First-time pilots want a drone that fits in a coat pocket or small bag, films what it sees and hangs still when they let go of the sticks. We need a foldable camera quadcopter with satellite positioning that also holds its place indoors, low over a floor. It is flown outdoors in dry weather, 0 to 40 °C. It is landed badly, folded by hand hundreds of times and recharged from a phone charger.

We sell the same aircraft to several brands, so it must suit our own lines and tooling and be easy to open for repair. Our works and regular suppliers cover machining, casting, presswork, plastics and rubber, springs, printing, packaging, coating, electronics assembly and catalogue components.

| Target or limit | Value |
|---|---|
| Volume | 50,000 a year |
| Take-off mass | under 250 g, the lightest drone class |
| Size ready to fly, over the rotor discs | 330 × 330 × 65 mm |
| Size folded | 160 × 120 × 65 mm |
| Supply and hovering power | 7.4 V, 24 W |
| Hovering time per charge | 0.26 h |
| Peak thrust | 1.1 N at each rotor |
| Camera view | level to straight down, by remote, within 3 s |
| Fall onto a hard floor | 1 m; the cells stay enclosed |
| Battery | changed without tools; USB-C socket, 8.94 × 3.26 mm |
| Memory | microSD card, 15 × 11 × 1 mm, changed from outside |
| Works cost with battery, without controller | 40 US dollars |

# The design

## What the air and the bag demand

I aim for 168 g, which weighs 1.65 N. Each rotor carries 0.41 N in hover. At peak, 4 × 1.1 = 4.4 N would be 2.7 times the weight; the motors miss this on paper, and the reserve that gusts need is to be tested. The bag limits the body, and the flight time asks for large rotors. These two needs set the layout.

| Choice | Taken | Rejected, and why |
|---|---|---|
| Frame | folding arms, 120 mm rotors | Fixed frame in 160 × 120: rotors of 60 mm at most. Ideal hover power goes as 1/diameter, so 24 W becomes 48 W |
| Folded arms | rear pair low, front pair high | One level: the arms lie side by side, at least 10 mm more each side, 127 mm wide |
| Camera | one powered tilt axis on a soft mount | Fixed: cannot look down. Two-axis stabilised head: a second drive and its control, against the cost aim |
| Arm hold | sprung cam in grooves | Friction joint: nothing draws the arm back to its flying position |

## Four arms beside one waist

Motors stand 172 mm apart across and 146 mm fore and aft. The arms swing 117°. Front arms sit 19.8 mm above rear ones, because a rear rotor stands 5.4 + 9.3 + 4.85 = 19.55 mm above its arm's underside and must pass below. The rear arms therefore fold first.

Each arm is an ABS channel closed from below by a cover, together 10 × 11.1 mm. It thins to 6.8 mm at the root, cover included. There, 10 mm from the hinge, peak thrust bends it with 1.1 × 66 = 73 N·mm, about 5 MPa in the channel alone.

## A hinge that must not tip

Thrust tries to lift the arm's ring about its far edge: 1.1 × (76.3 + 6.1) = 91 N·mm. A coil spring of 0.9 mm wire presses the ring down with 22 N, giving 22 × 6.1 = 134 N·mm. A rib 0.1 mm above the ring catches it in hard landings.

The spring acts through an acetal cam keyed to the post. Each groove lies 8° past its stop, so the cam rests on a 28° flank and pushes the arm home with about 22 × 3.4 × tan 28° = 40 N·mm before friction. Motor reaction is 10 N·mm at most.

The top shell takes the spring force. One 1.4 mm screw per hinge enters it by 3.3 mm, about 2 mm of that at full thread. At 26 N, while the arm folds, the ABS sees 26 / (π × 1.4 × 2) = 3.0 MPa.

## From cells to thrust

The motors are bought 1303 outrunners, 2,700 rpm/V, or 3.5 mN·m per ampere. Hovering needs about 4 mN·m, an estimate to be tested, against 8 continuous. The 10 mN·m peak takes 2.8 A, inside each driver's 3 A limit. At that limit the four motors draw 12 A. The plug is rated 14 A, and the cells give 15 C × 1 Ah = 15 A.

Torque grows with thrust, so 1.1 N asks for 4 × 1.1 / 0.41 = 10.7 mN·m, more than the motor's peak. Before release, blades and motor winding must be matched anew on a thrust stand, to reach 1.1 N within the peak torque and to hover on (24 − 3) / 4 = 5.25 W each, which leaves 3 W for the 5 V rail; the motor may cost more. The model doesn't have this change yet: it still has the blades and motors from before the new matching.

The blades pivot on shoulder screws with 0.25 mm of end play, so spin opens them and a strike folds them back.

## A steady camera that looks down

The servo lies inside the head, its shaft on the tilt axis. A 7 g head with its centre 5 mm off that axis needs 0.34 mN·m; the servo gives 8 continuously. The leads leave through a hollow bush opposite.

The yoke is part of a belly tray on two slim silicone dampers and a foam pad. The rotors turn at about 135 Hz in hover, so isolation starts once the tray rings below 135 / √2 = 95 Hz. It should ring at 35 to 75 Hz, to be tested. Two hooks with 0.6 mm of free travel catch the tray in a crash. The tray also carries the optical flow sensor for holding position indoors; this and the hold by satellite outdoors are to be tested.

## A battery that slides out but stays whole

Two 25 × 55 × 7.5 mm cells fill a welded case that enters from the tail. Case and tunnel taper together at 0.52°, so the pack is loose until nearly home. Foam-faced bulkheads stop the cells, and a plate shields them from the latch. Above them 1.8 mm stays free for swelling.

## Materials and processes

At 50,000 a year, moulds pay for nearly every shaped piece.

| Pieces | Material | Process and what it asks |
|---|---|---|
| Hull, top shell, button, tray, cheek covers, arms, arm covers, legs, camera halves, battery case and lid | ABS | injection moulded; walls mostly 1.0 to 1.1 mm, drafted; the hull needs three slides |
| Nose strip, faceplate, light windows | PC | injection moulded in polished cavities; gates on hidden faces |
| Blades | PA6 | injection moulded, gated at the hub |
| Cams, pivot bush, servo hub | acetal | injection moulded; they slide or carry keys |
| Dampers | silicone | pressed; the mould parts along the axis |
| Blade screws | C10C steel | headed, rolled, nickel plated |
| Hinge shims; heat spreader | 304 stainless; aluminium 1050-H14 | progressive dies; spreader anodised |
| Detent springs | spring steel | coiled |
| Pads and tape; cell guard | foam; ABS | die cut |
| Main and light boards | FR4 | etched and reflowed |

Motors, servo, camera, GPS, flow and video modules, cells, charging board, connectors, memory card and all other screws are bought.

## Wires through a folding joint

Three motor and two light wires are pinched between ribs of arm and cover 14 mm from the hinge. They pass round the post in a groove of the ring and rise close to the axis, so folding mostly twists them. A bow of slack leads to one keyed plug per arm.

## Assembly and repair

Arms, camera head, tray and pack are built separately. The tray goes under the hull and the video board inside. Shim, arm, cam and spring drop onto each post. The main board follows, with the arms' plugs pressed in from above. Collars locate the top shell before the springs bear. Ten screws from below close it, the four hinge screws first. Blades, memory card and battery come last, and all three change without opening the body.

## Against the brief

| Target | Verdict |
|---|---|
| Volume | moulding met: at 60 s a shot, 50,000 hulls take 833 h a year; assembly time is to be worked out |
| Mass | met: 168 g, of which 84 g are bought pieces other than screws; the rest would have to nearly double to reach 250 g |
| Ready to fly | met: 293 × 267 × 56 mm |
| Folded | met: 138 × 107 × 56 mm, camera at its longest tilt, blades laid back |
| 7.4 V, 24 W | voltage met; power missed on paper, at up to 27 W, and to be tested: the motors alone are put at 4 × 6 W, and the 5 V rail can add 3 W |
| 0.26 h | to be tested: 24 W uses 6.2 of 7.4 Wh, 27 W uses 7.0 |
| 1.1 N per rotor | hinge holds, 134 against 91 N·mm; thrust missed on paper, 10 against 10.7 mN·m, and to be tested |
| Camera | met: 90° in 2 s at 45°/s |
| 1 m fall | to be tested |
| Hundreds of folds, bad landings | to be tested: wear of the grooves, flexing of the wires, strength of the legs |
| 0 to 40 °C | not shown: the video board runs about 33 K over the bow's air, so at least 73 °C; its limit and the cold cells' charge must be worked out |
| Battery, USB-C | met: thumb latch, 9.2 × 3.4 mm opening; the charging board steps up a phone charger's 5 V |
| Memory card | met: side slot with a fingertip niche |
| Cost | not costed: pieces, tooling and labour must be priced before release; served by hand-folded arms, one tilt axis and covers shared diagonally |

Weak spots, the first and third still open:
- The tilting head comes within about 2 mm of the ground, so the controller levels it for take-off and landing. A bad landing can still strike it; longer legs and feet, within the 9 mm of height left, must be settled before release.
- The arms need four different mouldings.
- The hinge screws load ABS permanently, so creep needs a test at 40 °C; if they slacken, screws and bosses must grow.
- Nothing is sealed against rain.

design.py (build123d, millimetres) builds the pieces and their assembly, and ends with product, the parts list, where each made piece names the folder of its shop programs. Its other words: bodies: what moves as one, the first standing still; joins: how the copies of a body hold; joints: a tree, each at 0 in the pose drawn; stops: copies that meet at the end of a range; followers: pushed along until they touch; springs: their two ends; cables: drawn only; order: each copy with the way it comes from, and how far; show: about six seconds of the product at work; limbs: a latch, tab or flap that bends as part of its piece; yearly: how many are made in a year; spec: the ratings, loads, sizes and flows of such a product; drives: what moves each axis; balances: it walks, flies, swims or balances. Part 1 of 3:

FILE: design.py
"""Folding GPS camera quadcopter. The nose points to -y; the aircraft's left side is +x."""
import functools
import math

from build123d import *


# ---- General
WALL = 1.1  # shells, arms, cheek covers and camera
THIN = 1.0  # tray, legs and pack
DRAFT = 1.0
DEEP_DRAFT = 0.6  # wells, ribs and tall bosses
PILOT_D, CLEAR_D, WELL_D, BOSS_D, WELL_BOSS_D = 1.1, 1.6, 2.9, 3.1, 4.9  # for tapping screws 1.4

# ---- Axes
HINGE_X, FRONT_Y, REAR_Y = 22.3, -30.6, 31.7
ARM_ANGLE = 29  # open arm, from abeam
FOLD = 117
REACH, DOGLEG = 76.1, 5.7  # motor from the hinge, along and across the arm
REAR_Z, FRONT_Z = 12.0, 31.8  # undersides of the arms
TILT_Y, TILT_Z = -63.4, 16.3
TILT = 27

# ---- Body
BELLY_Z, BELLY_HALF, SIDE_DRAFT = 11.0, 19.8, 1.2
BOW_Y, TAIL_Y = -48.8, 52.0  # ends of the deep part of the hull
BOW_HALF, BOW_TAPER_Y = 18.0, -23.0  # it narrows from here toward the bow
NOSE_Y, NOSE_R = -76.0, 115  # the nose is an arc in plan
SEAM_FRONT_Z, SEAM_REAR_Z = 38.5, 22.3
SEAM_FALL = (-10.0, 21.5)  # the seam falls between these y
# y, half width at the seam, crown z, top edge x, top edge z, underside z
SHOULDER_ROWS = [(-77.5, 21.0, 43.4, 20.7, 41.7, 35.1), (-68, 24.7, 45.7, 24.1, 43.6, 34.0), (-58.5, 27.1, 47.9, 26.3, 45.3, 33.0), (-49, 28.2, 49.7, 27.4, 46.6, 32.5),
                 (-39, 28.5, 51.1, 27.7, 47.6, 32.3), (-29, 28.3, 52.1, 27.5, 48.5, 32.3), (-19.5, 27.7, 52.7, 27.0, 49.0, 32.3)]
# y, crown z, top edge x, top edge z
WAIST_ROWS = [(-10.7, 52.9, 19.2, 50.2), (2, 52.2, 18.9, 49.2), (15, 50.2, 18.5, 47.2), (28, 47.4, 17.9, 44.5), (41, 44.0, 17.3, 41.3), (54, 40.0, 16.9, 37.8)]
EAR_PLAN = [(12, 17.5, 0), (27.6, 26.6, 4), (28.9, 34, 20), (27.3, 48.6, 6), (19, 51.5, 3), (12, 51.5, 0)]
EAR_TOP_Z = 28.2
HUMP_AT, HUMP_SLOPE = (19.0, 52.7), 11.5  # y and z of the middle of its top
HUMP_PLAN = [(0, -14.4, 30), (11.6, -12.6, 4.5), (11.2, 13.4, 3.0)]
BUTTON_Y, BUTTON_R, BUTTON_SLOT, BUTTON_NECK, BUTTON_ROOT_Y = -8.2, 4.0, 0.7, 3.8, -1.6
BUTTON_SEAT_Z, BUTTON_PEG = 50.6, (2.5, 6.2)  # the button hangs on a leaf that is fast here
RIDGE_Y, RIDGE_W, RIDGE_H = (-51, -22), 3.0, 0.45
BROW_Y, BROW_HALF = -64.5, 7.2  # shallow panel above the nose
STRIP_HALF, STRIP_KINK, STRIP_Z = 21.0, 17.4, (36.0, 38.0, 40.8, 42.0)  # ends low, middle low, ends high, middle high
STRIP_PIN_X, STRIP_PIN_Y = 10.0, -71.6
NOSE_SCREW, MID_SCREW, TAIL_SCREW = (21.3, -58.5), (17.3, 2.4), (17.8, 47.4)
MID_BOSS_Z = 30.4
COLLAR_D, COLLAR_BORE, COLLAR_H = 5.0, 3.15, 2.6  # nose and tail bosses take in the top shell's before the hinge springs bear
SEAM_TABS, SEAM_TAB_H = [(26.7, -49.5), (19.1, -5), (18.9, 17)], 2.0  # drop inside the hull's wall and keep the seam flush
RAMP_HALF, RAMP_Y, RAMP_H = 11.4, 23.6, 0.7  # the belly falls toward the latch
INLET_HALF, INLET_Z = 7.2, (13.6, 22.0)  # cooling air enters the bow behind the camera
CHIN_SLOT_Y, CHIN_SLOT = -58.7, (14.0, 1.6)
FIN_X, FIN_Y, FIN_TIP_Z = 13.4, (31.8, 38.2, 46.5), 2.2  # skids under the tail
VENT_COLUMNS, VENT_ROWS, VENT_PITCH, VENT_Y = 7, 9, (3.75, 2.8), 9.1
VENT_SLOT, VENT_W = 3.2, 1.0

# ---- Battery tunnel
BAY_Y, BAY_HALF, BAY_Z = -19.5, 14.15, (12.8, 33.75)  # at its inner end
BAY_DRAFT, BAY_WALL = 0.52, 1.1
ROOF_Y, ROOF_Z = -12.5, 35.5  # the roof begins here
ROOF_HOLES = [(x, y) for x in (-6.5, 6.5) for y in (-4, 6, 26, 36)]
LATCH_HALF, LATCH_Y = 9.4, 34.5  # notch in the belly
CATCH_Y = (28.6, 31.8)  # the barb's catch is an open window, which frees the slide

# ---- Hinge; heights from the underside of the arm
SEAT_H, SHIM_T, SHIM_D, SHIM_BORE = 2.8, 0.4, 12.2, 5.8
ROOT_Z = (SEAT_H + SHIM_T, 10.0)
POCKET_H, RING_PLAY = 10.3, 0.1  # a rib of the top shell stands this close over the ring
RING_R = 6.1
POST_D, BORE_D, CAM_PLAY = 5.4, 5.6, 0.15
POST_H, POST_SEAT_H = 11.4, 6.7
KEYWAY_W, KEYWAY_R = 1.3, 1.7  # two in the post; their flanks take the cam's torque at its full radius
GROOVE_R, GROOVE_H = (3.75, 5.15), 6.2  # wire way in the ring, which the arm's cover floors
WIRE_EXIT, WIRE_EXIT_SPAN = 215, 36  # beside the heel on which thrust tips the ring
DETENT_R, DETENT_FLOOR, DETENT_LIFT = 4.05, 7.2, 0.7
DETENT_TIP, DETENT_SLOPE = 5, 32  # degrees: half the flat of a nose, and its helical flank per mm, a ramp of 28; greased
DETENT_OVER = 8  # each groove lies this far past its stop, so that the cam stays on the flank and presses the arm home
CAM_D, CAM_T, CAM_NOSE = 7.7, 1.4, 0.85
CAM_FLAT = 0.35  # on its rim: keeps the gate's vestige off the ring
CAM_H = DETENT_FLOOR + DETENT_OVER / DETENT_SLOPE + 0.02
SPRING_D, SPRING_WIRE, SPRING_SEAT_H, SPRING_FREE = 7.6, 0.9, 14.9, 7.2  # 22 N hold the ring flat with 130 N mm, against 90 of peak thrust
SPRING_FITTED = SPRING_SEAT_H - CAM_H - CAM_NOSE - CAM_T

# ---- Arm; x along it from the hinge
ARM_W, ARM_TOP = 10.0, 11.1
NECK_X, STEP_X, STEP_SKEW = 9.0, (18.2, 20.5, 22.8), 0.55
COVER_T, COVER_SLIDE, COVER_SCREW_X, COVER_BOSS_H = WALL, 1.2, 26.0, 2.7
POD_R, POD_TOP_R, POD_H, CUP_R = 8.75, 8.45, 8.6, 7.5
POD_FLOOR, MOTOR_SEAT_H = (1.0, 2.0), 5.4
MOTOR_WEB = 2.0  # under each motor screw's head
WIRE_GAP_W, WIRE_GAP_H, WIRE_GAP_R = 4.4, 6.4, 7.1  # from the channel into the pod
ROOT_PAD = 0.6  # thickens the inner wall, which takes the folded stop, toward the ring
WIRE_CLAMP_X, WIRE_CLAMP_Z, WIRE_CLAMP_GAP = 14.0, 5.5, 0.5  # ribs of arm and cover pinch the wires ahead of the hinge
FRONT_PATTERN = -18  # the front motors' screws are turned to clear the leg
LEG_ANGLE, LEG_TOP_H = 22, 2.7
LEG_TOP, LEG_TIP = (6.3, 13.0, 10.0), (7.6, 12.0, 5.6)  # inner face, outer face, width
TONGUE_Y, TONGUE_T, TONGUE_H = 2.3, 1.1, -5.0
FOOT_W = (6.5, 4.6)
LIGHT_X, LIGHT_L, LIGHT_W = 45.4, 21.0, 4.4
LIGHT_WALL = 1.2
LIGHT_BOARD, LIGHT_BOARD_H, LIGHT_PEG_X, LIGHT_HOLE_D = (27.0, 6.0, 0.8), 3.4, 11.6, 1.5

# ---- Motor 1303, from its mounting face
BELL_R, BELL_Z, BELL_TOP_T = 8.3, (3.5, 9.3), 1.9
MOTOR_BASE_T, MOTOR_SCREW_R = 2.2, 5.3
STATOR_R, STATOR_Z, SLOTS, MAGNETS = 6.5, (3.5, 6.5), 9, 12
MOTOR_BEARING, MOTOR_BEARING_Z = (1.5, 4.0, 2.0), (0.9, 5.2)  # 681X
PIVOT_R = 4.8

# ---- Blade; x from its pivot, z from the bell
HUB_D, HUB_H, HUB_BORE, HUB_WELL = 5.6, 4.8, 2.8, (3.9, 1.3)
BLADE_SWING = (132, 135)  # back and forward, until it meets the other blade
BLADE_L, BLADE_RAKE = 55.4, 26
BLADE_EDGE = 0.3  # trailing edge
BLADE_CAMBER, BLADE_CREST = 0.045, 0.42  # of the chord
BLADE_PROFILE = [(0.03, 0.5), (0.12, 0.82), (0.35, 1.0), (0.6, 0.95), (0.85, 0.72)]  # shares of the chord and of the thickness, behind a round nose
# x, leading edge y and z, trailing edge y and z, thickness
BLADE_ROWS = [(1.2, 1.5, 3.5, -1.5, 2.5, 1.5), (5, 3.1, 4.1, -3.3, 1.7, 1.3), (11, 4.9, 4.7, -5.8, 0.6, 1.15), (20, 5.1, 4.6, -7.3, 0.3, 1.1), (29, 4.6, 4.0, -7.6, 0.6, 1.0),
              (38, 3.9, 3.6, -6.9, 1.3, 0.95), (47, 2.7, 3.5, -5.1, 2.2, 0.9), (56, 1.3, 3.5, -1.9, 3.0, 0.85)]
SCREW_HEAD = (3.6, 1.1)  # diameter and length
SHOULDER, BLADE_THREAD = (2.6, 3.15), (1.6, 2.4)  # the shoulder leaves 0.25 of end play
PIVOT_BOSS = (3.6, 0.6)  # on the bell, inside the hub
RECESS_H, THREAD_RELIEF = 0.8, 0.45

# ---- Belly tray and yoke
TRAY_Z, TRAY_REAR_Y, TRAY_HALF = (7.5, 10.3), -8.6, 17.2
CHEEK_X, CHEEK_R, CHEEK_REAR_Y, CHEEK_REAR_Z = (11.9, 18.4), 8.8, -49.9, 22.1
CHEEK_SCREW = (14.6, -69.9)
CHEEK_PIN_Y = -54.0
DAMPER_AT, DAMPER_D, DAMPER_NECK, DIMPLE = (9.2, -42.1), 5.0, 3.0, 0.5
DAMPER_WAIST, DAMPER_FLANGE, DAMPER_TAIL = 2.0, (4.2, 0.6), (1.4, 3.2)
DAMPER_SEAT_Z, DAMPER_CUP_D = 12.6, 5.6  # in a cup of the belly
TRAY_PAD, TRAY_PAD_R, TRAY_PAD_Y = (5.0, 4.0, 4.0), 1.0, -14.6  # soft foam, the tray's third mount
TRAY_PLAY = 0.6  # free travel all round; the hooks catch only in a crash
DRAIN_AT, HOOK_AT, HOOK_W, HOOK_Z, HOOK_BARB = (10.2, -11.4), (12.4, -24.2), 3.2, 14.2, TRAY_PLAY + 0.4
YOKE_RIB_Y = -37.0
FLOW_HALF = 2.8  # the sensor's square holder
FLOW_Y, FLOW_BOSS_Y, FLOW_BOSS_Z, RECESS = -22.2, (-34.0, -10.4), 5.6, 0.2

# ---- Camera head; z along its view, y up, from the tilt axis
HEAD_HALF, HEAD_Y, HEAD_BACK, HEAD_SHOULDER, FACE_Z = 11.2, (-10.6, 11.7), 12.2, 4.6, 11.2
FACE_PLAN = [(3.8, -9.3, 0.8), (6.0, -6.7, 0.8), (7.3, 8.8, 0.8), (5.1, 11.2, 0.8)]
FACE_PROUD, FACE_RIM, LENS_Y, LENS_D = 0.4, 0.3, -4.3, 6.2
FACE_T = 1.2
FACE_GATE_Y, FACE_GATE_HOLE = 4.0, 2.5  # the faceplate is gated on its back, over this hole in the recess's floor
SENSOR_Z, SENSOR_Y, SENSOR_HALF = (3.8, 4.6), (-8.3, 0.1), 6.5  # the camera module's board, 0.7 clear of the servo
HEAD_SCREW = (6.3, 6.3)
PIVOT_D, PIVOT_BORE, BUSH_SLOT, HUB_FLATS = 5.0, 3.0, 1.2, 4.5
SERVO_X, SERVO_W, SERVO_L, SPLINE_D = (-4.2, 8.6), 6.2, 13.5, 2.8

# ---- Electronics
BOARD_Z, BOARD_T, BOARD_HALF, BOARD_Y = 38.8, 1.0, 15.0, (-63.0, 22.0)
BOARD_SCREWS = [(x, y) for x in (-11.8, 11.8) for y in (-52.8, 18.8)]
SWITCH_Y, SWITCH_H, SWITCH_GAP, SWITCH_STROKE = -10.6, 1.9, 0.35, 0.25
VIDEO_Z, VIDEO_SCREWS, SHIELD_H = 19.0, [(-13.5, -30.0), (0.0, -44.0)], 3.1
SPREADER_AT, SPREADER = (1.0, -36.8), (24.0, 10.0, 14.0)  # with it the video board runs about 33 K over the air in the bow
SPREADER_T, SPREADER_R, SPREADER_HOLE = 0.5, 0.5, (7.0, 2.5)
CARD_X, CARD_Y, CARD_Z = 18.6, -36.5, VIDEO_Z + 1.3  # its outer edge
NICHE_X, NICHE_HALF, NICHE_Z = 17.1, 6.6, 27.0  # lets a fingertip push the card 1.5 further in
PLUG_X, PLUG_Z, PLUG_BACK_Y, PLUG_W, PLUG_H, PLUG_LEG = 6.0, 23.2, -25.0, 9.0, 4.6, 3.0
PLUG_BLADES, PLUG_BLADE, PLUG_LEAD = (-3, -1, 1, 3), (0.5, 4.5, 2.6), 0.45
GPS_TAPE, GPS_TAPE_T, GPS_HALF = (14.0, 1.5), 1.0, 7.5
ARM_SOCKET_X, ARM_SOCKET_Y, ARM_PITCH = 11.45, (-41.5, 9.0), 1.2  # Molex Pico-EZmate 78171-0005, front and rear
ARM_SOCKET, ARM_PLUG = (-2.0, 2.5, 3.9, 1.4), (-1.3, 2.55, 3.2, 0.3, 1.55)  # from, to, half width, heights
ARM_PLUG_GRIP = 0.02
SOCKETS = {"servo": (-9.4, -59.7), "video": (-0.4, -59.7), "flow": (8.9, -59.7), "gps": (9.2, -4.2)}  # JST SH of 3, 5, 4 and 6 ways; the first three face forward
AERIAL_PAD, LAMP_PAD = (6.2, -51.6), (9.0, 1.5)

# ---- Battery pack; it tapers with the tunnel
PACK_PLAY, PACK_SPLIT_Z = 0.12, 22.5
PACK_HALF, PACK_Z = BAY_HALF - PACK_PLAY, (BAY_Z[0] + PACK_PLAY, BAY_Z[1] - PACK_PLAY)  # at its inner end
DIRECTOR = (0.4, 0.3)  # width and height of the ridge that melts in the ultrasonic weld
CELL, CELL_Y, CELL_SEAL = (25.0, 55.0, 7.5), 23.0, 2.5  # 1.8 stays free over the cells, 12 % for swelling
GUARD, GUARD_R, GUARD_Z = (24.0, 52.0, 1.0), 2.0, 14.95  # a plate under the cells, cemented on four ribs; it is the latch's stop
CELL_Z = GUARD_Z + GUARD[2]
CELL_PAD, CELL_PAD_R = (24.0, 3.0, 1.5), 0.5  # foam between each cell and the bulkhead that stops it in a crash
BULKHEAD_Y, BULKHEAD_T = CELL_Y - CELL[1] / 2 + CELL_SEAL - CELL_PAD[2], 1.2
CELL_PAD_Z = (CELL_Z, CELL_Z + 2 * CELL[2] - 2.5)  # below and above the cells' sealed ends
CHARGER_Z, USB_X = 20.1, -6.5
PACK_GATE_X, PACK_GATE = -11.9, (1.4, 0.9)  # beside the USB port, where the tunnel's end is open
TAB_HALF, TAB_T, TAB_ROOT_Y, LATCH_BEND = 4.0, 1.3, 50.0, 4.3
BARB_Z, BARB_PLAY = 11.55, 0.2
GRIP_Y, GRIP_H, GRIP_TRAVEL = (40.6, 43.0, 45.4), (0.6, 0.45, 0.3), 0.5  # the finger meets the rib farthest from the root


# ======== Helpers
def tan(degrees):
    return math.tan(math.radians(degrees))


def polar(r, degrees):
    return r * math.cos(math.radians(degrees)), r * math.sin(math.radians(degrees))


def turned(x, y, degrees):
    c, s = polar(1, degrees)
    return x * c - y * s, x * s + y * c


def both(x, y):
    return [(x, y), (-x, y)]


def whole(half):
    """The corners of a symmetric outline from those of its +x half."""
    return half + [(-c[0], *c[1:]) for c in half[::-1] if c[0]]


def rectangle(x0, x1, y0, y1, r=0):
    return [(x0, y0, r), (x1, y0, r), (x1, y1, r), (x0, y1, r)]


def outline(corners, z=0.0, inset=0.0):
    """A closed wire at height z through corners (x, y, radius), moved inward by inset."""
    points = [Vector(c[0], c[1], z) for c in corners]
    count = len(points)
    sense = math.copysign(1, sum(points[i - 1].cross(points[i]).Z for i in range(count)))
    ends = []
    for i, (point, corner) in enumerate(zip(points, corners)):
        a, b = (point - points[i - 1]).normalized(), (points[(i + 1) % count] - point).normalized()
        bend = math.atan2(a.cross(b).Z, a.dot(b))
        point += Vector(-a.Y - b.Y, a.X + b.X) * (sense * inset / (1 + a.dot(b)))
        if len(corner) > 2 and corner[2]:
            r = max(corner[2] - inset * math.copysign(1, bend * sense), 0.2)
            back = r * math.tan(abs(bend) / 2)
            ends.append((point - a * back, point + (b - a).normalized() * (r / math.cos(bend / 2) - r), point + b * back))
        else:
            ends.append((point,))
    edges = []
    for here, after in zip(ends, ends[1:] + ends[:1]):
        if len(here) == 3:
            edges.append(Edge.make_three_point_arc(*here))
        edges.append(Edge.make_line(here[-1], after[0]))
    return Wire(edges)


def tiers(corners, *levels):
    """A straight-sided loft of one outline through levels (z, inset)."""
    return Solid.make_loft([outline(corners, z, inset) for z, inset in levels], ruled=True)


def prism(corners, z0, z1, draft=0.0, inset=0.0):
    """The outline at z0, drawn to z1 and narrowing by draft."""
    if draft:
        return tiers(corners, (z0, inset), (z1, inset + abs(z1 - z0) * tan(draft)))
    return Solid.extrude(Face(outline(corners, z0, inset)), (0, 0, z1 - z0))


def block(x0, x1, y0, y1, z0, z1, draft=0.0, r=0):
    return prism(rectangle(x0, x1, y0, y1, r), z0, z1, draft)


def across(corners, x0, x1, inset=0.0):
    """A side profile (y, z, radius) drawn from x0 to x1."""
    return Solid.extrude(Face(Plane.YZ * outline(corners, x0, inset)), (x1 - x0, 0, 0))


def along(corners, y0, y1, inset=0.0):
    """A cross section (x, z, radius) drawn from y0 to y1."""
    return Solid.extrude(Face(Plane.XZ * outline(corners, -y0, inset)), (0, y1 - y0, 0))


def peg(x, y, z0, z1, d, draft=0.0):
    """An upright round of diameter d at z0, widening toward z1 by draft."""
    plane, length = Plane((x, y, z0), x_dir=(1, 0, 0), z_dir=(0, 0, z1 - z0)), abs(z1 - z0)
    return Solid.make_cone(d / 2, d / 2 + length * tan(draft), length, plane) if draft else Solid.make_cylinder(d / 2, length, plane)


def axle(x0, x1, y, z, d):
    return Solid.make_cylinder(d / 2, abs(x1 - x0), Plane((min(x0, x1), y, z), x_dir=(0, 1, 0), z_dir=(1, 0, 0)))


def lathe(corners, x=0.0, y=0.0):
    """A profile (r, z, radius) revolved about the upright through x, y."""
    return Solid.revolve(Face(Plane.XZ * outline(corners)), 360, Axis.Z).translate((x, y, 0))


def slot(x, y, length, width, z0, z1, angle=0, draft=0.0):
    return prism(rectangle(-length / 2, length / 2, -width / 2, width / 2, width / 2 - 0.04), z0, z1, draft).rotate(Axis.Z, angle).translate((x, y, 0))


def pair(*solids):
    """The solids and their images on the other side of the aircraft."""
    return [*solids, *(s.mirror(Plane.YZ) for s in solids)]


def common(first, *others):
    for other in others:
        first = Part() + (first & other)
    return first


def pilot(x, y, z0, z1):
    """Pilot hole of a tapping screw that enters at z0, with its lead-in."""
    way = math.copysign(1, z1 - z0)
    return lathe([(0, z0 - 0.2 * way), (0.75, z0 - 0.2 * way), (0.75, z0), (PILOT_D / 2, z0 + 0.25 * way), (PILOT_D / 2, z1), (0, z1)], x, y)


def well(x, y, seat, mouth, through):
    """Well for a screw head that bears at seat, and its clearance hole."""
    wide = WELL_D / 2 + abs(mouth - seat) * tan(DEEP_DRAFT)
    return lathe([(0, mouth), (wide, mouth), (WELL_D / 2, seat), (CLEAR_D / 2, seat), (CLEAR_D / 2, through), (0, through)], x, y)


# ======== Skin of the body; inset moves each surface inward
def seam_z(y):
    fall = min(max((y - SEAM_FALL[0]) / (SEAM_FALL[1] - SEAM_FALL[0]), 0), 1)
    return SEAM_FRONT_Z + fall * (SEAM_REAR_Z - SEAM_FRONT_Z)


def side_x(z):
    return BELLY_HALF + (z - BELLY_Z) * tan(SIDE_DRAFT)


def beyond_seam(z):
    """All that lies between the seam and the height z."""
    return across([(-130, z), (110, z), (110, SEAM_REAR_Z), (SEAM_FALL[1], SEAM_REAR_Z), (SEAM_FALL[0], SEAM_FRONT_Z), (-130, SEAM_FRONT_Z)], -70, 70)


def blended(foot, corner, toward, size):
    """The side of a section from its foot, and the blend round its corner."""
    start, end = corner + (foot - corner).normalized() * size, corner + (toward - corner).normalized() * size
    return [Edge.make_line(foot, start), Edge.make_bezier(start, corner, end), Edge.make_line(end, toward)]


def closed(half, middle, foot):
    image = lambda p: Vector(-p.X, p.Y, p.Z)
    end = half[-1] @ 1
    return Wire([*half, Edge.make_bezier(end, middle * 2 - Vector(0, end.Y, end.Z), image(end)), *(e.mirror(Plane.YZ) for e in half[::-1]), Edge.make_line(image(foot), foot)])


def back_section(y, half, crown, edge_x, edge_z, inset):
    seam, low = seam_z(y), seam_z(y) - 4 - inset
    foot = Vector(half + (half - edge_x) * (seam - low) / (edge_z - seam) - 1.04 * inset, y, low)
    corner = Vector(edge_x - 1.04 * inset, y, edge_z - 0.9 * inset)
    crease = min(17.5, edge_x - 3.8) - 0.3 * inset
    panel = Vector(crease, y, crown - (crown - edge_z) * (crease / edge_x) ** 2 - 1.04 * inset)
    return closed(blended(foot, corner, panel, 2.8 - 0.9 * inset), Vector(0, y, crown - 1.03 * inset), foot)


def chin_section(y, half, under, inset):
    foot = Vector(half + 0.25 - 1.05 * inset, y, SEAM_FRONT_Z + 3 + inset)
    corner = Vector(half - (SEAM_FRONT_Z - under) * 0.08 - 1.05 * inset, y, under + inset)
    flat = min(17.6, half - 4.2) + 0.2 * inset
    edges = blended(foot, corner, Vector(flat, y, under + inset), 2.4 - 0.9 * inset)
    edges.append(Edge.make_line((flat, y, under + inset), (flat - 2.6, y, under + 1.5 + inset)))
    return closed(edges, Vector(0, y, under + 1.8 + inset), foot)


def shoulder_rows(inset):
    return SHOULDER_ROWS[:-1] + [(SHOULDER_ROWS[-1][0] - 0.36 * inset, *SHOULDER_ROWS[-1][1:])]


def ends(inset, way):
    """Nose arc and flat tail, leaning in above (way 1) or below (way -1) the seam."""
    r, lean = NOSE_R - inset, tan(4)
    low, high = (SEAM_FRONT_Z - 25, SEAM_FRONT_Z + 25)
    nose = lathe([(0, low), (r + way * 25 * lean, low), (r - way * 25 * lean, high), (0, high)], 0, NOSE_Y + NOSE_R)
    tail, slope = TAIL_Y - inset, way * tan(SIDE_DRAFT)
    rear = across([(-5, 0), (tail + slope * SEAM_REAR_Z, 0), (tail - slope * (60 - SEAM_REAR_Z), 60), (-5, 60)], -40, 40)
    return nose, rear


def ear(inset, way):
    """The rear hinge's housing, above (way 1) or below (way -1) the seam."""
    if way > 0:
        levels = [(SEAM_REAR_Z - 3, -0.15), (EAR_TOP_Z - 1.6, 0.25), (EAR_TOP_Z - 0.5, 0.7), (EAR_TOP_Z, 1.7)]
    else:
        low = BELLY_Z + 0.2
        levels = [(SEAM_REAR_Z + 3, -0.15), (low + 3.2, 0.4), (low + 1.6, 0.9), (low + 0.5, 1.9), (low, 3.2)]
    last = len(levels) - 1
    return tiers(EAR_PLAN, *[(z - way * inset * (k / last if k else -1), move + inset * (1 - 0.65 * (k / last) ** 3)) for k, (z, move) in enumerate(levels)])


HUMP = Pos(0, *HUMP_AT) * Rot(-HUMP_SLOPE, 0, 0)


@functools.cache
def top_skin(inset):
    front = [back_section(*row[:5], inset) for row in shoulder_rows(inset)]
    rear = [back_section(y - 0.36 * inset * (k == 0), side_x(seam_z(y)), *top, inset) for k, (y, *top) in enumerate(WAIST_ROWS)]
    nose, tail = ends(inset, 1)
    with BuildPart() as skin:
        add(common(Solid.make_loft(front), nose))
        add(Solid.make_loft([front[-1], rear[0]], ruled=True))
        add(common(Solid.make_loft(rear), tail.fuse(block(-35, 35, -20, 0, 5, 58))))
        add(pair(ear(inset, 1)))
        add(tiers(whole(HUMP_PLAN), (-7.0, -2.4 + inset), (-0.5 - inset, -0.25 + inset * 0.7), (-inset, 0.4 + inset * 0.5)).moved(HUMP))
    return skin.part


def waist(inset):
    """The deep part of the hull."""
    plan = whole([(BOW_HALF - 2.2, BOW_Y, 2.6), (BOW_HALF, BOW_Y + 2.2, 2.6), (BELLY_HALF, BOW_TAPER_Y, 60), (BELLY_HALF, TAIL_Y - (SEAM_REAR_Z - BELLY_Z) * tan(SIDE_DRAFT), 1.5)])
    rise = 33 + inset
    if inset:
        levels = [(BELLY_Z + inset, 1.9 + 0.4 * inset), (BELLY_Z + 2.0 + 0.5 * inset, inset - 0.05)]
    else:
        levels = [(BELLY_Z, 1.7), (BELLY_Z + 0.25, 0.85), (BELLY_Z + 0.85, 0.25), (BELLY_Z + 1.7, -0.04)]
    return tiers(plan, *levels, (BELLY_Z + rise, inset - rise * tan(SIDE_DRAFT)))


@functools.cache
def hull_skin(inset):
    rows = shoulder_rows(inset)
    front = [chin_section(y, half, under, inset) for y, half, *_, under in rows]
    run = 1.3  # the shoulder's back runs on into the waist
    y, half = rows[-1][0] + run * (WAIST_ROWS[0][0] - SHOULDER_ROWS[-1][0]), rows[-1][1] + run * (side_x(SEAM_FRONT_Z) - rows[-1][1])
    with BuildPart() as skin:
        add(common(Solid.make_loft(front), ends(inset, -1)[0]))
        add(Solid.make_loft([front[-1], chin_section(y, half, rows[-1][-1], inset)], ruled=True))
        add(waist(inset))
        add(pair(ear(inset, -1)))
    return skin.part


def hinge_place(front, side=1):
    """Where an arm's coordinates lie, open."""
    way = -1 if front else 1
    return Pos(side * HINGE_X, FRONT_Y if front else REAR_Y, FRONT_Z if front else REAR_Z) * Rot(0, 0, way * ARM_ANGLE if side > 0 else 180 - way * ARM_ANGLE)


def on_hinges(solid, stations=(True, False)):
    """A feature in the coordinates of the left rear arm, at the front and rear hinges of both sides."""
    return pair(*((solid.mirror(Plane.XZ) if front else solid).moved(hinge_place(front)) for front in stations))


def pocket(z0, z1):
    """What an arm's root sweeps; its two edges are the stops."""
    outer, inner = DOGLEG + ARM_W / 2, DOGLEG - ARM_W / 2
    corners = [(0, 0), (6, outer), (24, outer), (24, -20), turned(26, inner, -FOLD), turned(4, inner, -FOLD)]
    return prism(corners, z0, z1, -DEEP_DRAFT).fuse(peg(0, 0, z0, z1, 2 * RING_R + 0.4, DRAFT))


def strip_window(inset=0.0):
    end_low, low, end_high, high = STRIP_Z
    lean = 0.1
    return along(whole([(STRIP_KINK, low, 1), (STRIP_HALF - lean, end_low, 0.4), (STRIP_HALF, SEAM_FRONT_Z), (STRIP_HALF - lean, end_high, 0.7), (0, 2 * high - end_high - 0.6, 110)]), NOSE_Y - 3, NOSE_Y + 4.3, inset)


def bay(grow=0.0, end=TAIL_Y + 2):
    """The room of the battery pack, opening toward the tail."""
    section = rectangle(-BAY_HALF, BAY_HALF, *BAY_Z, 0.4)
    return Plane.XZ * tiers(section, (-BAY_Y, -grow), (-end, -grow - (end - BAY_Y) * tan(BAY_DRAFT)))


def tunnel(grow=0.0):
    half = BAY_HALF + BAY_WALL + grow
    wide = half + (TAIL_Y + 3 - BAY_Y) * tan(BAY_DRAFT)
    return tiers([(-half, BAY_Y - WALL), (half, BAY_Y - WALL), (wide, TAIL_Y + 3), (-wide, TAIL_Y + 3)], (BELLY_Z + 0.5, -0.21), (ROOF_Z - 0.8 + grow, 0), (ROOF_Z + grow, 0.7))


# ======== Top shell
def top_notches():
    """Open toward the seam: front pockets, nose window and the mouth of the tunnel."""
    return [*on_hinges(pocket(POCKET_H, 0), [True]), strip_window(), common(tunnel(0.15), block(-20, 20, TAIL_Y - 4, TAIL_Y + 2.5, 15, 40))]


def recesses(grow):
    """The panel above the nose and the scoop at the back of the hump."""
    brow = prism(rectangle(-BROW_HALF, BROW_HALF, -13, 0, 1.5), -grow, 3, -25, -0.6 * grow).moved(Pos(0, BROW_Y, 46.0) * Rot(13, 0, 0))
    return [brow, slot(0, 14.2, 13 + grow, 4.6 + grow, -0.3 - grow, 1, 0, -30).moved(HUMP)]


def keyhole(grow):
    """The power button with its neck, seen from above."""
    with BuildSketch() as sketch:
        with Locations((0, BUTTON_Y)):
            Circle(BUTTON_R + grow)
            Rectangle(BUTTON_NECK + 2 * grow, BUTTON_ROOT_Y - BUTTON_Y + grow / 15, align=(Align.CENTER, Align.MIN))
    return sketch.sketch


def make_power_button():
    top, root = WAIST_ROWS[0][1] - 0.05, BUTTON_ROOT_Y
    with BuildPart() as button:
        extrude(Pos(0, 0, BUTTON_SEAT_Z - WALL) * keyhole(0), amount=5)
        add(across([(-14, top), (-7, top - 0.1), (root + 1, top - 0.45), (root + 1, 45), (root - WALL, 45), (root - WALL, top - 1.55), (BUTTON_Y + 3, top - 1.35), (-14, top - 1.2)], -6, 6), mode=Mode.INTERSECT)
        # leaf and anchor under the shell, and the pin that presses the switch
        add(prism(whole([(BUTTON_NECK / 2, root - 0.5), (BUTTON_NECK / 2, BUTTON_PEG[1] - 1.9, 0.8), (4.4, BUTTON_PEG[1] - 1.9, 0.8), (4.4, BUTTON_PEG[1] + 1.9, 0.8)]), BUTTON_SEAT_Z - WALL, BUTTON_SEAT_Z))
        add(peg(0, SWITCH_Y, BOARD_Z + BOARD_T + SWITCH_H + SWITCH_GAP, top - 0.6, 1.8, DRAFT))
        add(pair(peg(*BUTTON_PEG, 45, 55, 1.7)), mode=Mode.SUBTRACT)
    return button.part


def seam_tab(x, y):
    """A rib of the top shell that runs on inside the hull's wall, with a lead-in."""
    z = seam_z(y)
    rib = block(x - 1.3, x + 1.0, y - 0.5, y + 0.5, z - SEAM_TAB_H, 56, -DEEP_DRAFT)
    return rib - common(beyond_seam(-10), along([(x + 0.02, z + 1), (x, z - 0.8), (x - 0.5, z - SEAM_TAB_H - 0.1), (x + 5, z - SEAM_TAB_H - 0.1), (x + 5, z + 1)], y - 2, y + 2))


def gps_rib():
    """Two of these clock the GPS and compass module."""
    x, top = GPS_HALF + 0.08, -WALL / 2
    return Solid.make_loft([outline(rectangle(x, x + 1.0, -5.5, 5.5), top - 4), outline(rectangle(x - 0.05, x + 1.05, -6.6, 6.6), top)], ruled=True).moved(HUMP)


@functools.cache
def make_top_shell():
    roof = 56
    screws = [(*NOSE_SCREW, SEAM_FRONT_Z), (*MID_SCREW, MID_BOSS_Z), (*TAIL_SCREW, SEAM_REAR_Z)]
    hinges = [(HINGE_X, FRONT_Y, FRONT_Z), (HINGE_X, REAR_Y, REAR_Z)]
    with BuildPart() as inside:  # bosses and ribs
        add([peg(x, y, z, roof, BOSS_D - 0.1, DEEP_DRAFT) for x, y, z in screws])
        add(peg(*BUTTON_PEG, BUTTON_SEAT_Z, roof, 2.6, DRAFT))
        add(block(MID_SCREW[0], 22, MID_SCREW[1] - 1.1, MID_SCREW[1] + 1.1, seam_z(MID_SCREW[1]) + 1, roof, -DEEP_DRAFT))
        add(block(TAIL_SCREW[0], 20.2, TAIL_SCREW[1] - 1.1, TAIL_SCREW[1] + 1.1, EAR_TOP_Z - 1.6, roof, -DEEP_DRAFT))
        for x, y, z in hinges:
            add(peg(x, y, z + POST_H, roof, POST_D - 0.6, DRAFT))
            add(block(x - 0.6, x + 0.6, y - SPRING_D / 2 - 0.2, y + SPRING_D / 2 + 0.2, z + SPRING_SEAT_H, roof, -DEEP_DRAFT))  # spring seat
            add(block(x - SPRING_D / 2 + 0.1, x + 7, y - 0.6, y + 0.6, z + SPRING_SEAT_H, roof, -DEEP_DRAFT))
        add([block(DETENT_R + 0.2, 8.5, -0.55, 0.55, ROOT_Z[1] + RING_PLAY, 22, -DEEP_DRAFT).moved(hinge_place(front)) for front in (True, False)])  # catches the ring in a hard landing
        add([seam_tab(x, y) for x, y in SEAM_TABS])
    ribs = common(inside.part, top_skin(WALL / 2).fuse(block(12, 19, -3, 8, 25, 36)))
    with BuildPart() as shell:
        add(top_skin(0))
        add(common(slot(0, sum(RIDGE_Y) / 2, RIDGE_Y[1] - RIDGE_Y[0], RIDGE_W, 46, 56, 90), top_skin(-RIDGE_H)))
        add(recesses(0), mode=Mode.SUBTRACT)
        add(top_skin(WALL) - recesses(THIN), mode=Mode.SUBTRACT)
        add(beyond_seam(-10), mode=Mode.SUBTRACT)
        add(top_notches(), mode=Mode.SUBTRACT)
        add(pair(*ribs.solids(), gps_rib()))
        add(pair(lathe([(0, BUTTON_SEAT_Z - 1.4), (0.55, BUTTON_SEAT_Z - 1.4), (0.76, BUTTON_SEAT_Z - 1.1), (0.76, BUTTON_SEAT_Z + 0.5), (0, BUTTON_SEAT_Z + 0.5)], *BUTTON_PEG)))
        extrude(Pos(0, 0, 48) * keyhole(BUTTON_SLOT), amount=8, mode=Mode.SUBTRACT)
        add(pair(*(pilot(x, y, z, z + 4.4) for x, y, z in screws), *(pilot(x, y, z + POST_H, z + POST_H + 3.9) for x, y, z in hinges)), mode=Mode.SUBTRACT)
    return shell.part


@functools.cache
def make_nose_strip():
    r, z = NOSE_R - 0.15, SEAM_FRONT_Z
    band = lathe([(r - 1.1, z - 4), (r - 0.3, z - 4), (r, z), (r - 0.3, z + 4), (r - 1.1, z + 4), (r - 1.4, z)], 0, NOSE_Y + NOSE_R)
    with BuildPart() as strip:
        add(common(band, strip_window(0.12)))
        for x, y in both(STRIP_PIN_X, STRIP_PIN_Y):  # lugs
            add(prism([(x - 2, y - 3.3), (x + 2, y - 3.3), (x + 2, y + 2, 1.9), (x - 2, y + 2, 1.9)], z, z + 1.1))
            add(peg(x, y, z - 1, z + 2, 1.7), mode=Mode.SUBTRACT)
    return strip.part


# ======== Hull
def hull_notches():
    """Open toward the seam: the four pockets and the nose window."""
    return [*on_hinges(pocket(SEAT_H, POCKET_H + 1)), strip_window()]


def hull_screws():
    """x, y and the height at which the head bears."""
    return [(*NOSE_SCREW, SEAM_FRONT_Z - 1.3), (*MID_SCREW, MID_BOSS_Z - 1.3), (*TAIL_SCREW, SEAM_REAR_Z - 1.3), (HINGE_X, FRONT_Y, FRONT_Z + POST_SEAT_H), (HINGE_X, REAR_Y, REAR_Z + POST_SEAT_H)]


def belly_openings(z0, z1):
    """Vents, the notch and the window of the latch: all open into the tunnel."""
    out = []
    for row in range(VENT_ROWS):
        for column in range(VENT_COLUMNS):
            x, y = (column - (VENT_COLUMNS - 1) / 2) * VENT_PITCH[0], VENT_Y + (row - (VENT_ROWS - 1) / 2) * VENT_PITCH[1]
            out.append(peg(x, y, z0, z1, VENT_W + 0.1) if (row + column) % 2 else slot(x, y, VENT_SLOT, VENT_W, z0, z1))
    return out + [block(-LATCH_HALF, LATCH_HALF, LATCH_Y, TAIL_Y + 2, z0, z1), block(-TAB_HALF - 0.3, TAB_HALF + 0.3, *CATCH_Y, z0, z1)]


def card_slot(end=22):
    """microSD, 11 x 1."""
    return Plane.YZ * tiers(rectangle(CARD_Y - 5.8, CARD_Y + 5.8, CARD_Z - 0.3, CARD_Z + 1.3, 0.4), (NICHE_X - 1.6, 0), (end, (NICHE_X - 1.6 - end) * tan(DRAFT)))


def card_niche(grow=0.0):
    """Room for a fingertip at the card, open downward."""
    plan = [(NICHE_X, CARD_Y - NICHE_HALF, 0.6), (NICHE_X + 6, CARD_Y - NICHE_HALF - 2.2), (NICHE_X + 6, CARD_Y + NICHE_HALF + 2.2), (NICHE_X, CARD_Y + NICHE_HALF, 0.6)]
    return tiers(plan, (BELLY_Z - 1, -grow - 0.25), (NICHE_Z - 2.4 + 0.4 * grow, -grow), (NICHE_Z + 0.4 * grow, 2.4 - grow))


def inlet(end=BOW_Y - 2):
    return Plane.XZ * tiers(rectangle(-INLET_HALF, INLET_HALF, *INLET_Z, 0.6), (-BOW_Y - 1.6, 0), (-end, (end - BOW_Y - 1.6) * tan(DRAFT)))


def damper_cups(grow=0.0):
    return pair(peg(*DAMPER_AT, DAMPER_SEAT_Z + grow, BELLY_Z + WALL / 2 if grow == WALL else BELLY_Z - 1, DAMPER_CUP_D + 2 * grow, 5))


def hinge_post():
    with BuildPart() as post:
        add(lathe([(0, SEAT_H - 0.5), (POST_D / 2 + 0.04, SEAT_H - 0.5), (POST_D / 2 - 0.04, POST_H - 0.3), (POST_D / 2 - 0.3, POST_H), (0, POST_H)]))
        keyway = tiers(rectangle(KEYWAY_R, 4, -KEYWAY_W / 2, KEYWAY_W / 2), (DETENT_FLOOR + CAM_NOSE - 0.1, 0.02), (POST_H - 0.3, -0.02), (POST_H + 0.1, -0.25))
        add([keyway, keyway.rotate(Axis.Z, 180)], mode=Mode.SUBTRACT)
    return post.part.solid()


def hinge_seat():
    with BuildPart() as seat:  # the shim lies on a ring and a hub
        add(lathe([(4.9, -2), (6.7, -2), (6.6, SEAT_H), (5.0, SEAT_H)]))
        add(peg(0, 0, SEAT_H, -2, 2 * GROOVE_R[0], DRAFT))
    return seat.part


@functools.cache
def make_hull():
    floor, screws = BELLY_Z + WALL / 2, hull_screws()
    collars = [(*NOSE_SCREW, SEAM_FRONT_Z), (*TAIL_SCREW, SEAM_REAR_Z)]
    fin = [(FIN_Y[0], BELLY_Z + 0.5), (FIN_Y[1], FIN_TIP_Z - 0.9, 1.0), (FIN_Y[2], BELLY_Z + 0.5)]
    with BuildPart() as inside:
        add(peg(*MID_SCREW, MID_BOSS_Z, 8, WELL_BOSS_D, DEEP_DRAFT))
        add([peg(x, y, z + COLLAR_H, 8, COLLAR_D, DEEP_DRAFT) for x, y, z in collars])
        add(block(15, TAIL_SCREW[0] + 1.6, TAIL_SCREW[1] - 2.3, TAIL_Y, SEAM_REAR_Z, 8, -DEEP_DRAFT))
        add([s.moved(hinge_place(front)) for front in (True, False) for s in hinge_seat().solids()])
        add(waist(WALL - 0.15) & block(10, 25, -40, -20, 20, 40), mode=Mode.SUBTRACT)
        add(block(HINGE_X - 5.4, HINGE_X - 2, FRONT_Y + 3.4, FRONT_Y + 4.5, FRONT_Z + SEAT_H, 10, -DEEP_DRAFT))  # carries the front ring's inner edge against the thrust
        add(peg(STRIP_PIN_X, STRIP_PIN_Y, SEAM_FRONT_Z, 34, 3.0, DRAFT))
        add(peg(*BOARD_SCREWS[2], BOARD_Z, 32, BOSS_D + 0.4, DRAFT))
    bosses = common(inside.part, hull_skin(WALL / 2))
    with BuildPart() as hull:
        add(hull_skin(0))
        add(pair(across([(BOW_Y - 1, 0), (-5.2, 0), (-5.2, 14), (BOW_Y - 1, 14)], 0, 22) & along([(17.2, BELLY_Z - 0.4), (21, BELLY_Z - 0.4), (21, BELLY_Z + 3.2)], -60, 0)), mode=Mode.SUBTRACT)  # bevel beside the tray
        add(prism(rectangle(-13.6, 13.6, VENT_Y - 13, VENT_Y + 13, 1), BELLY_Z + 0.25, BELLY_Z - 1, -30), mode=Mode.SUBTRACT)  # vent panel
        add(pair(common(across(fin, 8, 18), along([(FIN_X - 1.9, BELLY_Z + 1), (FIN_X - 1.1, 1), (FIN_X + 1.1, 1), (FIN_X + 1.9, BELLY_Z + 1)], 25, 50)).solid()))
        add(Solid.make_loft([Plane.XZ * outline(whole([(RAMP_HALF - 0.6, BELLY_Z - drop), (RAMP_HALF, BELLY_Z + 0.5)]), -y) for y, drop in ((RAMP_Y, -0.05), (LATCH_Y, RAMP_H))], ruled=True))
        add(hull_skin(WALL) - card_niche(WALL) - damper_cups(WALL), mode=Mode.SUBTRACT)
        add([card_niche(), *damper_cups()], mode=Mode.SUBTRACT)
        add(beyond_seam(70), mode=Mode.SUBTRACT)
        add(hull_notches(), mode=Mode.SUBTRACT)
        add(common(tunnel(), across([(-30, 0), (TAIL_Y - 0.7, 0), (TAIL_Y - 0.7, SEAM_REAR_Z), (TAIL_Y, SEAM_REAR_Z), (TAIL_Y - 0.4, 40), (-30, 40)], -20, 20)))
        add(pair(*bosses.solids()))
        add(on_hinges(hinge_post()))
        r = COLLAR_BORE / 2
        add(pair(*(lathe([(0, z), (r - 0.02, z), (r + 0.02, z + COLLAR_H - 0.4), (r + 0.35, z + COLLAR_H + 0.05), (0, z + COLLAR_H + 0.05)], x, y) for x, y, z in collars)), mode=Mode.SUBTRACT)
        # what carries the boards, the nose strip and the tray
        add(pair(peg(*BOARD_SCREWS[3], BOARD_Z, ROOF_Z - 0.5, BOSS_D + 0.4, DRAFT), peg(STRIP_PIN_X, STRIP_PIN_Y, SEAM_FRONT_Z + 1.9, SEAM_FRONT_Z - 0.5, 1.45)))
        add(block(-6, 6, SWITCH_Y - 0.5, SWITCH_Y + 0.5, BOARD_Z, ROOF_Z - 0.5, -DRAFT))
        add([peg(x, y, VIDEO_Z, floor, BOSS_D + 0.3, DRAFT) for x, y in VIDEO_SCREWS] + [peg(13.0, CARD_Y + 3, VIDEO_Z, floor, 2.0, DRAFT)])
        add(pair(block(HOOK_AT[0] - TRAY_PLAY - 1.4, HOOK_AT[0] - TRAY_PLAY, HOOK_AT[1] - HOOK_W / 2, HOOK_AT[1] + HOOK_W / 2, HOOK_Z - TRAY_PLAY, floor)))
        add(bay(), mode=Mode.SUBTRACT)
        add(bay_opening(), mode=Mode.SUBTRACT)
        add(plug_holder())
        add([peg(x, y, ROOF_Z - 2.5, ROOF_Z + 1, 7.0) for x, y in ROOF_HOLES], mode=Mode.SUBTRACT)
        add(belly_openings(BELLY_Z - 1, BAY_Z[0] + 0.5), mode=Mode.SUBTRACT)
        add(floor_openings(), mode=Mode.SUBTRACT)
        add([card_slot(), inlet(), slot(0, CHIN_SLOT_Y, *CHIN_SLOT, 33, 38)], mode=Mode.SUBTRACT)
        add(pair(*(well(x, y, seat, 9 if seat < 30 else 31, seat + (5 if x == HINGE_X else 1.4)) for x, y, seat in screws)), mode=Mode.SUBTRACT)
        add([pilot(x, y, BOARD_Z, BOARD_Z - 3.6) for x, y in BOARD_SCREWS] + [pilot(x, y, VIDEO_Z, VIDEO_Z - 4) for x, y in VIDEO_SCREWS], mode=Mode.SUBTRACT)
    return hull.part

def plug_holder():
    """Posts behind the plug and ahead of its ears, on a rib: they take the push and pull of the pack."""
    floor, top, x = BELLY_Z + WALL / 2, PLUG_Z + PLUG_H / 2, PLUG_X + 1.6
    back, front = PLUG_BACK_Y - 0.2, PLUG_BACK_Y + PLUG_LEG + 0.2
    cheeks = [block(*sorted(PLUG_X + way * (PLUG_W / 2 + gap) for gap in (0.3, 2.0)), front, BAY_Y - 0.2, top, floor, -DEEP_DRAFT) for way in (1, -1)]
    return [*cheeks, block(x, x + 2.9, back - 1.8, back, top, floor, -DEEP_DRAFT), block(x, x + 1.2, back - 1, BAY_Y - 0.5, PLUG_Z - PLUG_H / 2 - 0.3, floor, -DEEP_DRAFT)]


def bay_opening():
    """The inner end of the tunnel is open above a low stop wall, for the plug."""
    return [block(-13.2, 13.2, BAY_Y - 3, BAY_Y + 0.5, 17.5, ROOF_Z + 1, -DEEP_DRAFT), block(-13.5, 13.5, BAY_Y - 3, ROOF_Y, BAY_Z[1] - 1, ROOF_Z + 1)]


def damper_hole(z):
    """With a lead-in on the side from which the damper is pulled in."""
    r = DAMPER_NECK / 2
    return lathe([(0, z - 1), (r + 0.3, z - 1), (r + 0.3, z), (r, z + 0.3), (r, z + 2), (0, z + 2)], *DAMPER_AT)


def floor_openings():
    """For air and leads, the tray's hooks and the dampers."""
    x, y = HOOK_AT
    return [block(-7, 7, -38, -23, BELLY_Z - 1, BELLY_Z + 2, r=2), *pair(block(x - TRAY_PLAY, x + 1.2 + TRAY_PLAY, y - HOOK_W / 2 - TRAY_PLAY, y + HOOK_W / 2 + TRAY_PLAY, BELLY_Z - 1, BELLY_Z + 2), damper_hole(DAMPER_SEAT_Z))]


# ======== Arms; drawn for the left rear station, hand -1 is the mirror image
def handed(part, hand):
    return part if hand > 0 else mirror(part, Plane.XZ)


def stepped(profile, y0=-0.5, y1=12):
    """A side profile of the arm, drawn across it; profile(skew) gives its corners (x, z)."""
    wires = [Plane.XZ * outline(profile(-STEP_SKEW * (y - DOGLEG)), -y) for y in (y0, y1)]
    return Solid.make_loft(wires, ruled=True)


def under_arm(lift, low=-20, x0=-40, x1=130, y0=-0.5, y1=12):
    """All that lies under the arm's stepped underside, raised by lift."""
    return stepped(lambda s: [(x0, low), (x1, low), (x1, lift), (STEP_X[2] + s + 0.3 * lift, lift), (STEP_X[0] + s + 0.3 * lift, ROOT_Z[0] + lift), (x0, ROOT_Z[0] + lift)], y0, y1)


def arm_plan():
    inner, outer = DOGLEG - ARM_W / 2, DOGLEG + ARM_W / 2
    return [(0, inner), (REACH - 5, inner), (REACH - 5, outer), (NECK_X, outer, 6), (-2.6, 5.0)]


def arm_bar(inset):
    end = REACH - 10.4 - 0.4 * inset
    side = stepped(lambda s: [(-8, -2), (REACH, -2), (REACH, POD_H - 0.3 - inset), (end + 4.2, POD_H - 0.3 - inset), (end, ARM_TOP - inset), (STEP_X[1] + s + 0.3 * inset, ARM_TOP - inset), (STEP_X[0] + s + 0.3 * inset, ROOT_Z[1] - inset), (-8, ROOT_Z[1] - inset)])
    return common(tiers(arm_plan(), (-1, inset - 2 * tan(DEEP_DRAFT)), (13, inset + 12 * tan(DEEP_DRAFT))), side)


def channel(inset=WALL):
    room = arm_bar(inset) - peg(0, 0, 13, -2, 2 * (DETENT_R + inset - 0.05), -DEEP_DRAFT) - peg(REACH, DOGLEG, 13, -2, 2 * (POD_R + inset - 0.05), -DEEP_DRAFT)
    wall = DOGLEG - ARM_W / 2 + inset + 0.1
    return room - prism([(-10, -5), (20, -5), (20, wall - 0.2), (8, wall + ROOT_PAD), (1.6, wall + ROOT_PAD), (1.6, 15), (-10, 15)], 14, -3, DEEP_DRAFT)


def wire_groove():
    return lathe([(GROOVE_R[0], 0), (GROOVE_R[1], 0), (GROOVE_R[1], GROOVE_H), (GROOVE_R[0], GROOVE_H, 0.3)])


def wire_exit():
    """The ring's outer wall is cut away here, from the groove up."""
    profile = Face(Plane.XZ * outline([(DETENT_R + 1.1, 2), (8, 2), (8, 11), (DETENT_R + 0.96, 11)]))
    return Solid.revolve(profile, WIRE_EXIT_SPAN, Axis.Z).rotate(Axis.Z, WIRE_EXIT - WIRE_EXIT_SPAN / 2)


def wire_gap():
    return block(REACH - 11.5, REACH - WIRE_GAP_R + 0.1, DOGLEG - WIRE_GAP_W / 2 - 0.1, DOGLEG + WIRE_GAP_W / 2 + 0.1, -1, WIRE_GAP_H, DRAFT)


def wire_clamp(way, root, half):
    """The arm's rib (way 1) or the cover's (way -1), out to its root."""
    return block(WIRE_CLAMP_X - 0.5, WIRE_CLAMP_X + 0.5, DOGLEG - half, DOGLEG + half, WIRE_CLAMP_Z + way * WIRE_CLAMP_GAP / 2, root, -DRAFT)


def motor_screws(front):
    return [polar(MOTOR_SCREW_R, a + FRONT_PATTERN * front) for a in (0, 120, 240)]


def ramps(low, d):
    """The cam's two noses, or a pair of grooves for them, out to the diameter d."""
    fans = [outline([polar(1.8, -a), polar(5.4, -a), polar(5.4, a), polar(1.8, a)], low + h) for h in (0, CAM_NOSE) for a in [DETENT_TIP + DETENT_SLOPE * h]]
    nose = common(Solid.make_loft(fans, ruled=True), peg(0, 0, low - 1, low + 2, d)).solid()
    return [nose, nose.rotate(Axis.Z, 180)]


LEG = Pos(REACH, DOGLEG) * Rot(0, 0, LEG_ANGLE)


def leg_section(z, inset=0.0):
    share = (LEG_TOP_H - z) / (LEG_TOP_H + FRONT_Z)
    inner, outer, width = (a + (b - a) * share for a, b in zip(LEG_TOP, LEG_TIP))
    half, bevel = width / 2, width * 0.16
    return outline([(inner, -half, 0.7), (outer - bevel, -half, 0.8), (outer, bevel - half, 0.8), (outer, half - bevel, 0.8), (outer - bevel, half, 0.8), (inner, half, 0.7)], z, inset)


def leg_taper(z0, z1, inset=0.0):
    return Solid.make_loft([leg_section(z, inset) for z in (z0, z1)], ruled=True)


def foot_core(grow=0.0):
    half = FOOT_W[0] / 2 - THIN - 0.05 + grow
    return block(REACH - half, REACH + half, DOGLEG - half, DOGLEG + half, POD_FLOOR[1] + 0.5, 3.2 - REAR_Z - grow, 3.6, 1.5 + grow)


@functools.cache
def arm(front):
    screws = [(REACH + x, DOGLEG + y) for x, y in motor_screws(front)]
    pegs = [LIGHT_X - LIGHT_PEG_X, LIGHT_X + LIGHT_PEG_X]
    board_top = LIGHT_BOARD_H + LIGHT_BOARD[2]
    with BuildPart() as part:
        add(arm_bar(0))
        chamfer([e for e in part.edges() if e.length > 30 and e.center().Z > ROOT_Z[1] + 0.3], 0.55)
        add(under_arm(COVER_T), mode=Mode.SUBTRACT)
        add(lathe([(0, ROOT_Z[0] + COVER_T), (RING_R, ROOT_Z[0] + COVER_T), (RING_R - 0.11, ROOT_Z[1]), (0, ROOT_Z[1])]))
        add(lathe([(0, 0), (POD_R, 0, 0.3), (POD_R, COVER_T), (POD_TOP_R, POD_H), (0, POD_H)], REACH, DOGLEG))
        if front:  # lug for the leg, and the two tongues that enter it
            top = outline([(5, -2.6, 0.7), (7.6, -2.6, 0.8), (8.3, -1.9, 0.8), (8.3, 1.9, 0.8), (7.6, 2.6, 0.8), (5, 2.6, 0.7)], POD_H - 0.2)
            add(Solid.make_loft([leg_section(LEG_TOP_H), leg_section(LEG_TOP_H, 0.05).translate((0, 0, 1.3)), top], ruled=True).moved(LEG))
        add(peg(REACH, DOGLEG, POD_H, 14, 2 * BELL_R + 0.9, DRAFT), mode=Mode.SUBTRACT)
        add(channel(), mode=Mode.SUBTRACT)
        add(peg(REACH, DOGLEG, POD_FLOOR[1], POD_H + 1, 2 * CUP_R - 0.25, DRAFT), mode=Mode.SUBTRACT)
        add(peg(REACH, DOGLEG, POD_FLOOR[0], -1, 2 * CUP_R + 0.2, 5), mode=Mode.SUBTRACT)
        add([peg(x, y, MOTOR_SEAT_H, POD_FLOOR[0] + 0.5, 5.3, DRAFT) for x, y in screws])
        if front:
            add(lathe([(0, 0.3), (2.9, 0.3, 0.3), (3.2, 1.5), (0, 1.5)], REACH, DOGLEG))
            inside = leg_taper(LEG_TOP_H + 0.5, TONGUE_H, THIN + 0.06) - peg(0, 0, 0.5, 5, 2 * CUP_R + 1)
            add([common(inside, block(LEG_TOP[0], 14, y - TONGUE_T / 2, y + TONGUE_T / 2, LEG_TOP_H + 1, TONGUE_H - 1, DEEP_DRAFT), block(7.9, 20, -9, 9, 4, -9, DEEP_DRAFT)).moved(LEG) for y in (TONGUE_Y, -TONGUE_Y)])
        else:
            half = FOOT_W[0] / 2
            add(tiers(rectangle(REACH - half, REACH + half, DOGLEG - half, DOGLEG + half, 2.4), (POD_FLOOR[0] + 0.5, 0), (-REAR_Z, (FOOT_W[0] - FOOT_W[1]) / 2)))
            add([foot_core(), block(REACH - 1.2, REACH + 1.2, DOGLEG - 1.2, DOGLEG + 1.2, -REAR_Z - 0.1, 1.8 - REAR_Z, 3, 0.4)], mode=Mode.SUBTRACT)
        add([lathe([(0, -1), (1.75, -1), (1.7, MOTOR_SEAT_H - MOTOR_WEB), (0.9, MOTOR_SEAT_H - MOTOR_WEB), (0.9, MOTOR_SEAT_H + 1), (0, MOTOR_SEAT_H + 1)], x, y) for x, y in screws], mode=Mode.SUBTRACT)
        add(wire_gap(), mode=Mode.SUBTRACT)
        add(wire_clamp(1, ROOT_Z[1] - WALL / 2, ARM_W / 2 - WALL / 2))
        # boss for the cover's screw and pegs for the light board
        add(peg(COVER_SCREW_X, DOGLEG, COVER_BOSS_H, ARM_TOP - 0.6, BOSS_D + 0.2, DRAFT))
        add([lathe([(0, LIGHT_BOARD_H + 0.1), (0.45, LIGHT_BOARD_H + 0.1), (0.63, LIGHT_BOARD_H + 0.3), (0.63, board_top), (1.2, board_top), (1.3, ARM_TOP - 0.6), (0, ARM_TOP - 0.6)], x, DOGLEG) for x in pegs])
        add(pilot(COVER_SCREW_X, DOGLEG, COVER_BOSS_H, COVER_BOSS_H + 4.4), mode=Mode.SUBTRACT)
        # ring: bore, detent and wire way
        land = DETENT_FLOOR + DETENT_LIFT
        add(lathe([(0, 2), (BORE_D / 2 + 0.05, 2), (BORE_D / 2 - 0.02, land), (DETENT_R, land), (DETENT_R + 0.05, 11), (0, 11)]), mode=Mode.SUBTRACT)
        for angle in (-DETENT_OVER, FOLD + DETENT_OVER):
            add([groove.rotate(Axis.Z, angle) for groove in ramps(DETENT_FLOOR, 2 * DETENT_R)], mode=Mode.SUBTRACT)
        add([wire_groove(), wire_exit()], mode=Mode.SUBTRACT)
    return part.part


def make_left_front_arm():
    return handed(arm(True), -1)


def make_right_front_arm():
    return handed(arm(True), 1)


def make_left_rear_arm():
    return handed(arm(False), 1)


def make_right_rear_arm():
    return handed(arm(False), -1)


@functools.cache
def arm_cover():
    half = WIRE_GAP_W / 2 - 0.15
    with BuildPart() as cover:
        add(common(prism(arm_plan(), -1, 6), under_arm(COVER_T)))
        add(under_arm(0), mode=Mode.SUBTRACT)
        add(peg(REACH, DOGLEG, -1, 5, 2 * POD_R + 0.1), mode=Mode.SUBTRACT)
        # floor of the ring: it shuts the wires in, turns with them and bears on the shim all round
        add(peg(0, 0, ROOT_Z[0], ROOT_Z[0] + COVER_T, 2 * RING_R))
        add(lathe([(0, 2), (BORE_D / 2 + 0.4, 2), (BORE_D / 2 + 0.4, ROOT_Z[0]), (BORE_D / 2 + 0.1, ROOT_Z[0] + 0.3), (BORE_D / 2 + 0.1, 6), (0, 6)]), mode=Mode.SUBTRACT)
        # tongue that slides over the pod's floor, ribs and screw boss
        gap, ledge = REACH - WIRE_GAP_R - 0.1, POD_FLOOR[1] + 0.12
        add(along([(gap - 2.6, 0), (gap - 0.7, 0), (gap - 0.7, ledge), (gap + 0.9, ledge), (gap + 1.1, ledge + 0.3), (gap + 1.1, ledge + 1.0), (gap - 1.7, ledge + 1.0), (gap - 1.7, COVER_T), (gap - 2.6, COVER_T)], DOGLEG - half, DOGLEG + half))
        add([block(x, x + 4, y - 0.5, y + 0.5, 0.5, COVER_T + 1.0) for x in (28.5, 59.5) for y in (DOGLEG - 3.3, DOGLEG + 3.3)])
        add([peg(COVER_SCREW_X, DOGLEG, COVER_BOSS_H, 0.5, WELL_BOSS_D), wire_clamp(-1, ROOT_Z[0] + COVER_T / 2, ARM_W / 2 - WALL - ROOT_PAD)])
        add(well(COVER_SCREW_X, DOGLEG, COVER_BOSS_H - 1.2, -1, COVER_BOSS_H + 1), mode=Mode.SUBTRACT)
        add(slot(LIGHT_X, DOGLEG, LIGHT_L + 0.2, LIGHT_W + 0.2, -1, COVER_T + 0.5), mode=Mode.SUBTRACT)
    return cover.part


def make_arm_cover_a():
    return handed(arm_cover(), 1)


def make_arm_cover_b():
    return handed(arm_cover(), -1)


def leg_core(inset=THIN):
    return leg_taper(LEG_TOP_H + 1, 7 - FRONT_Z, inset)
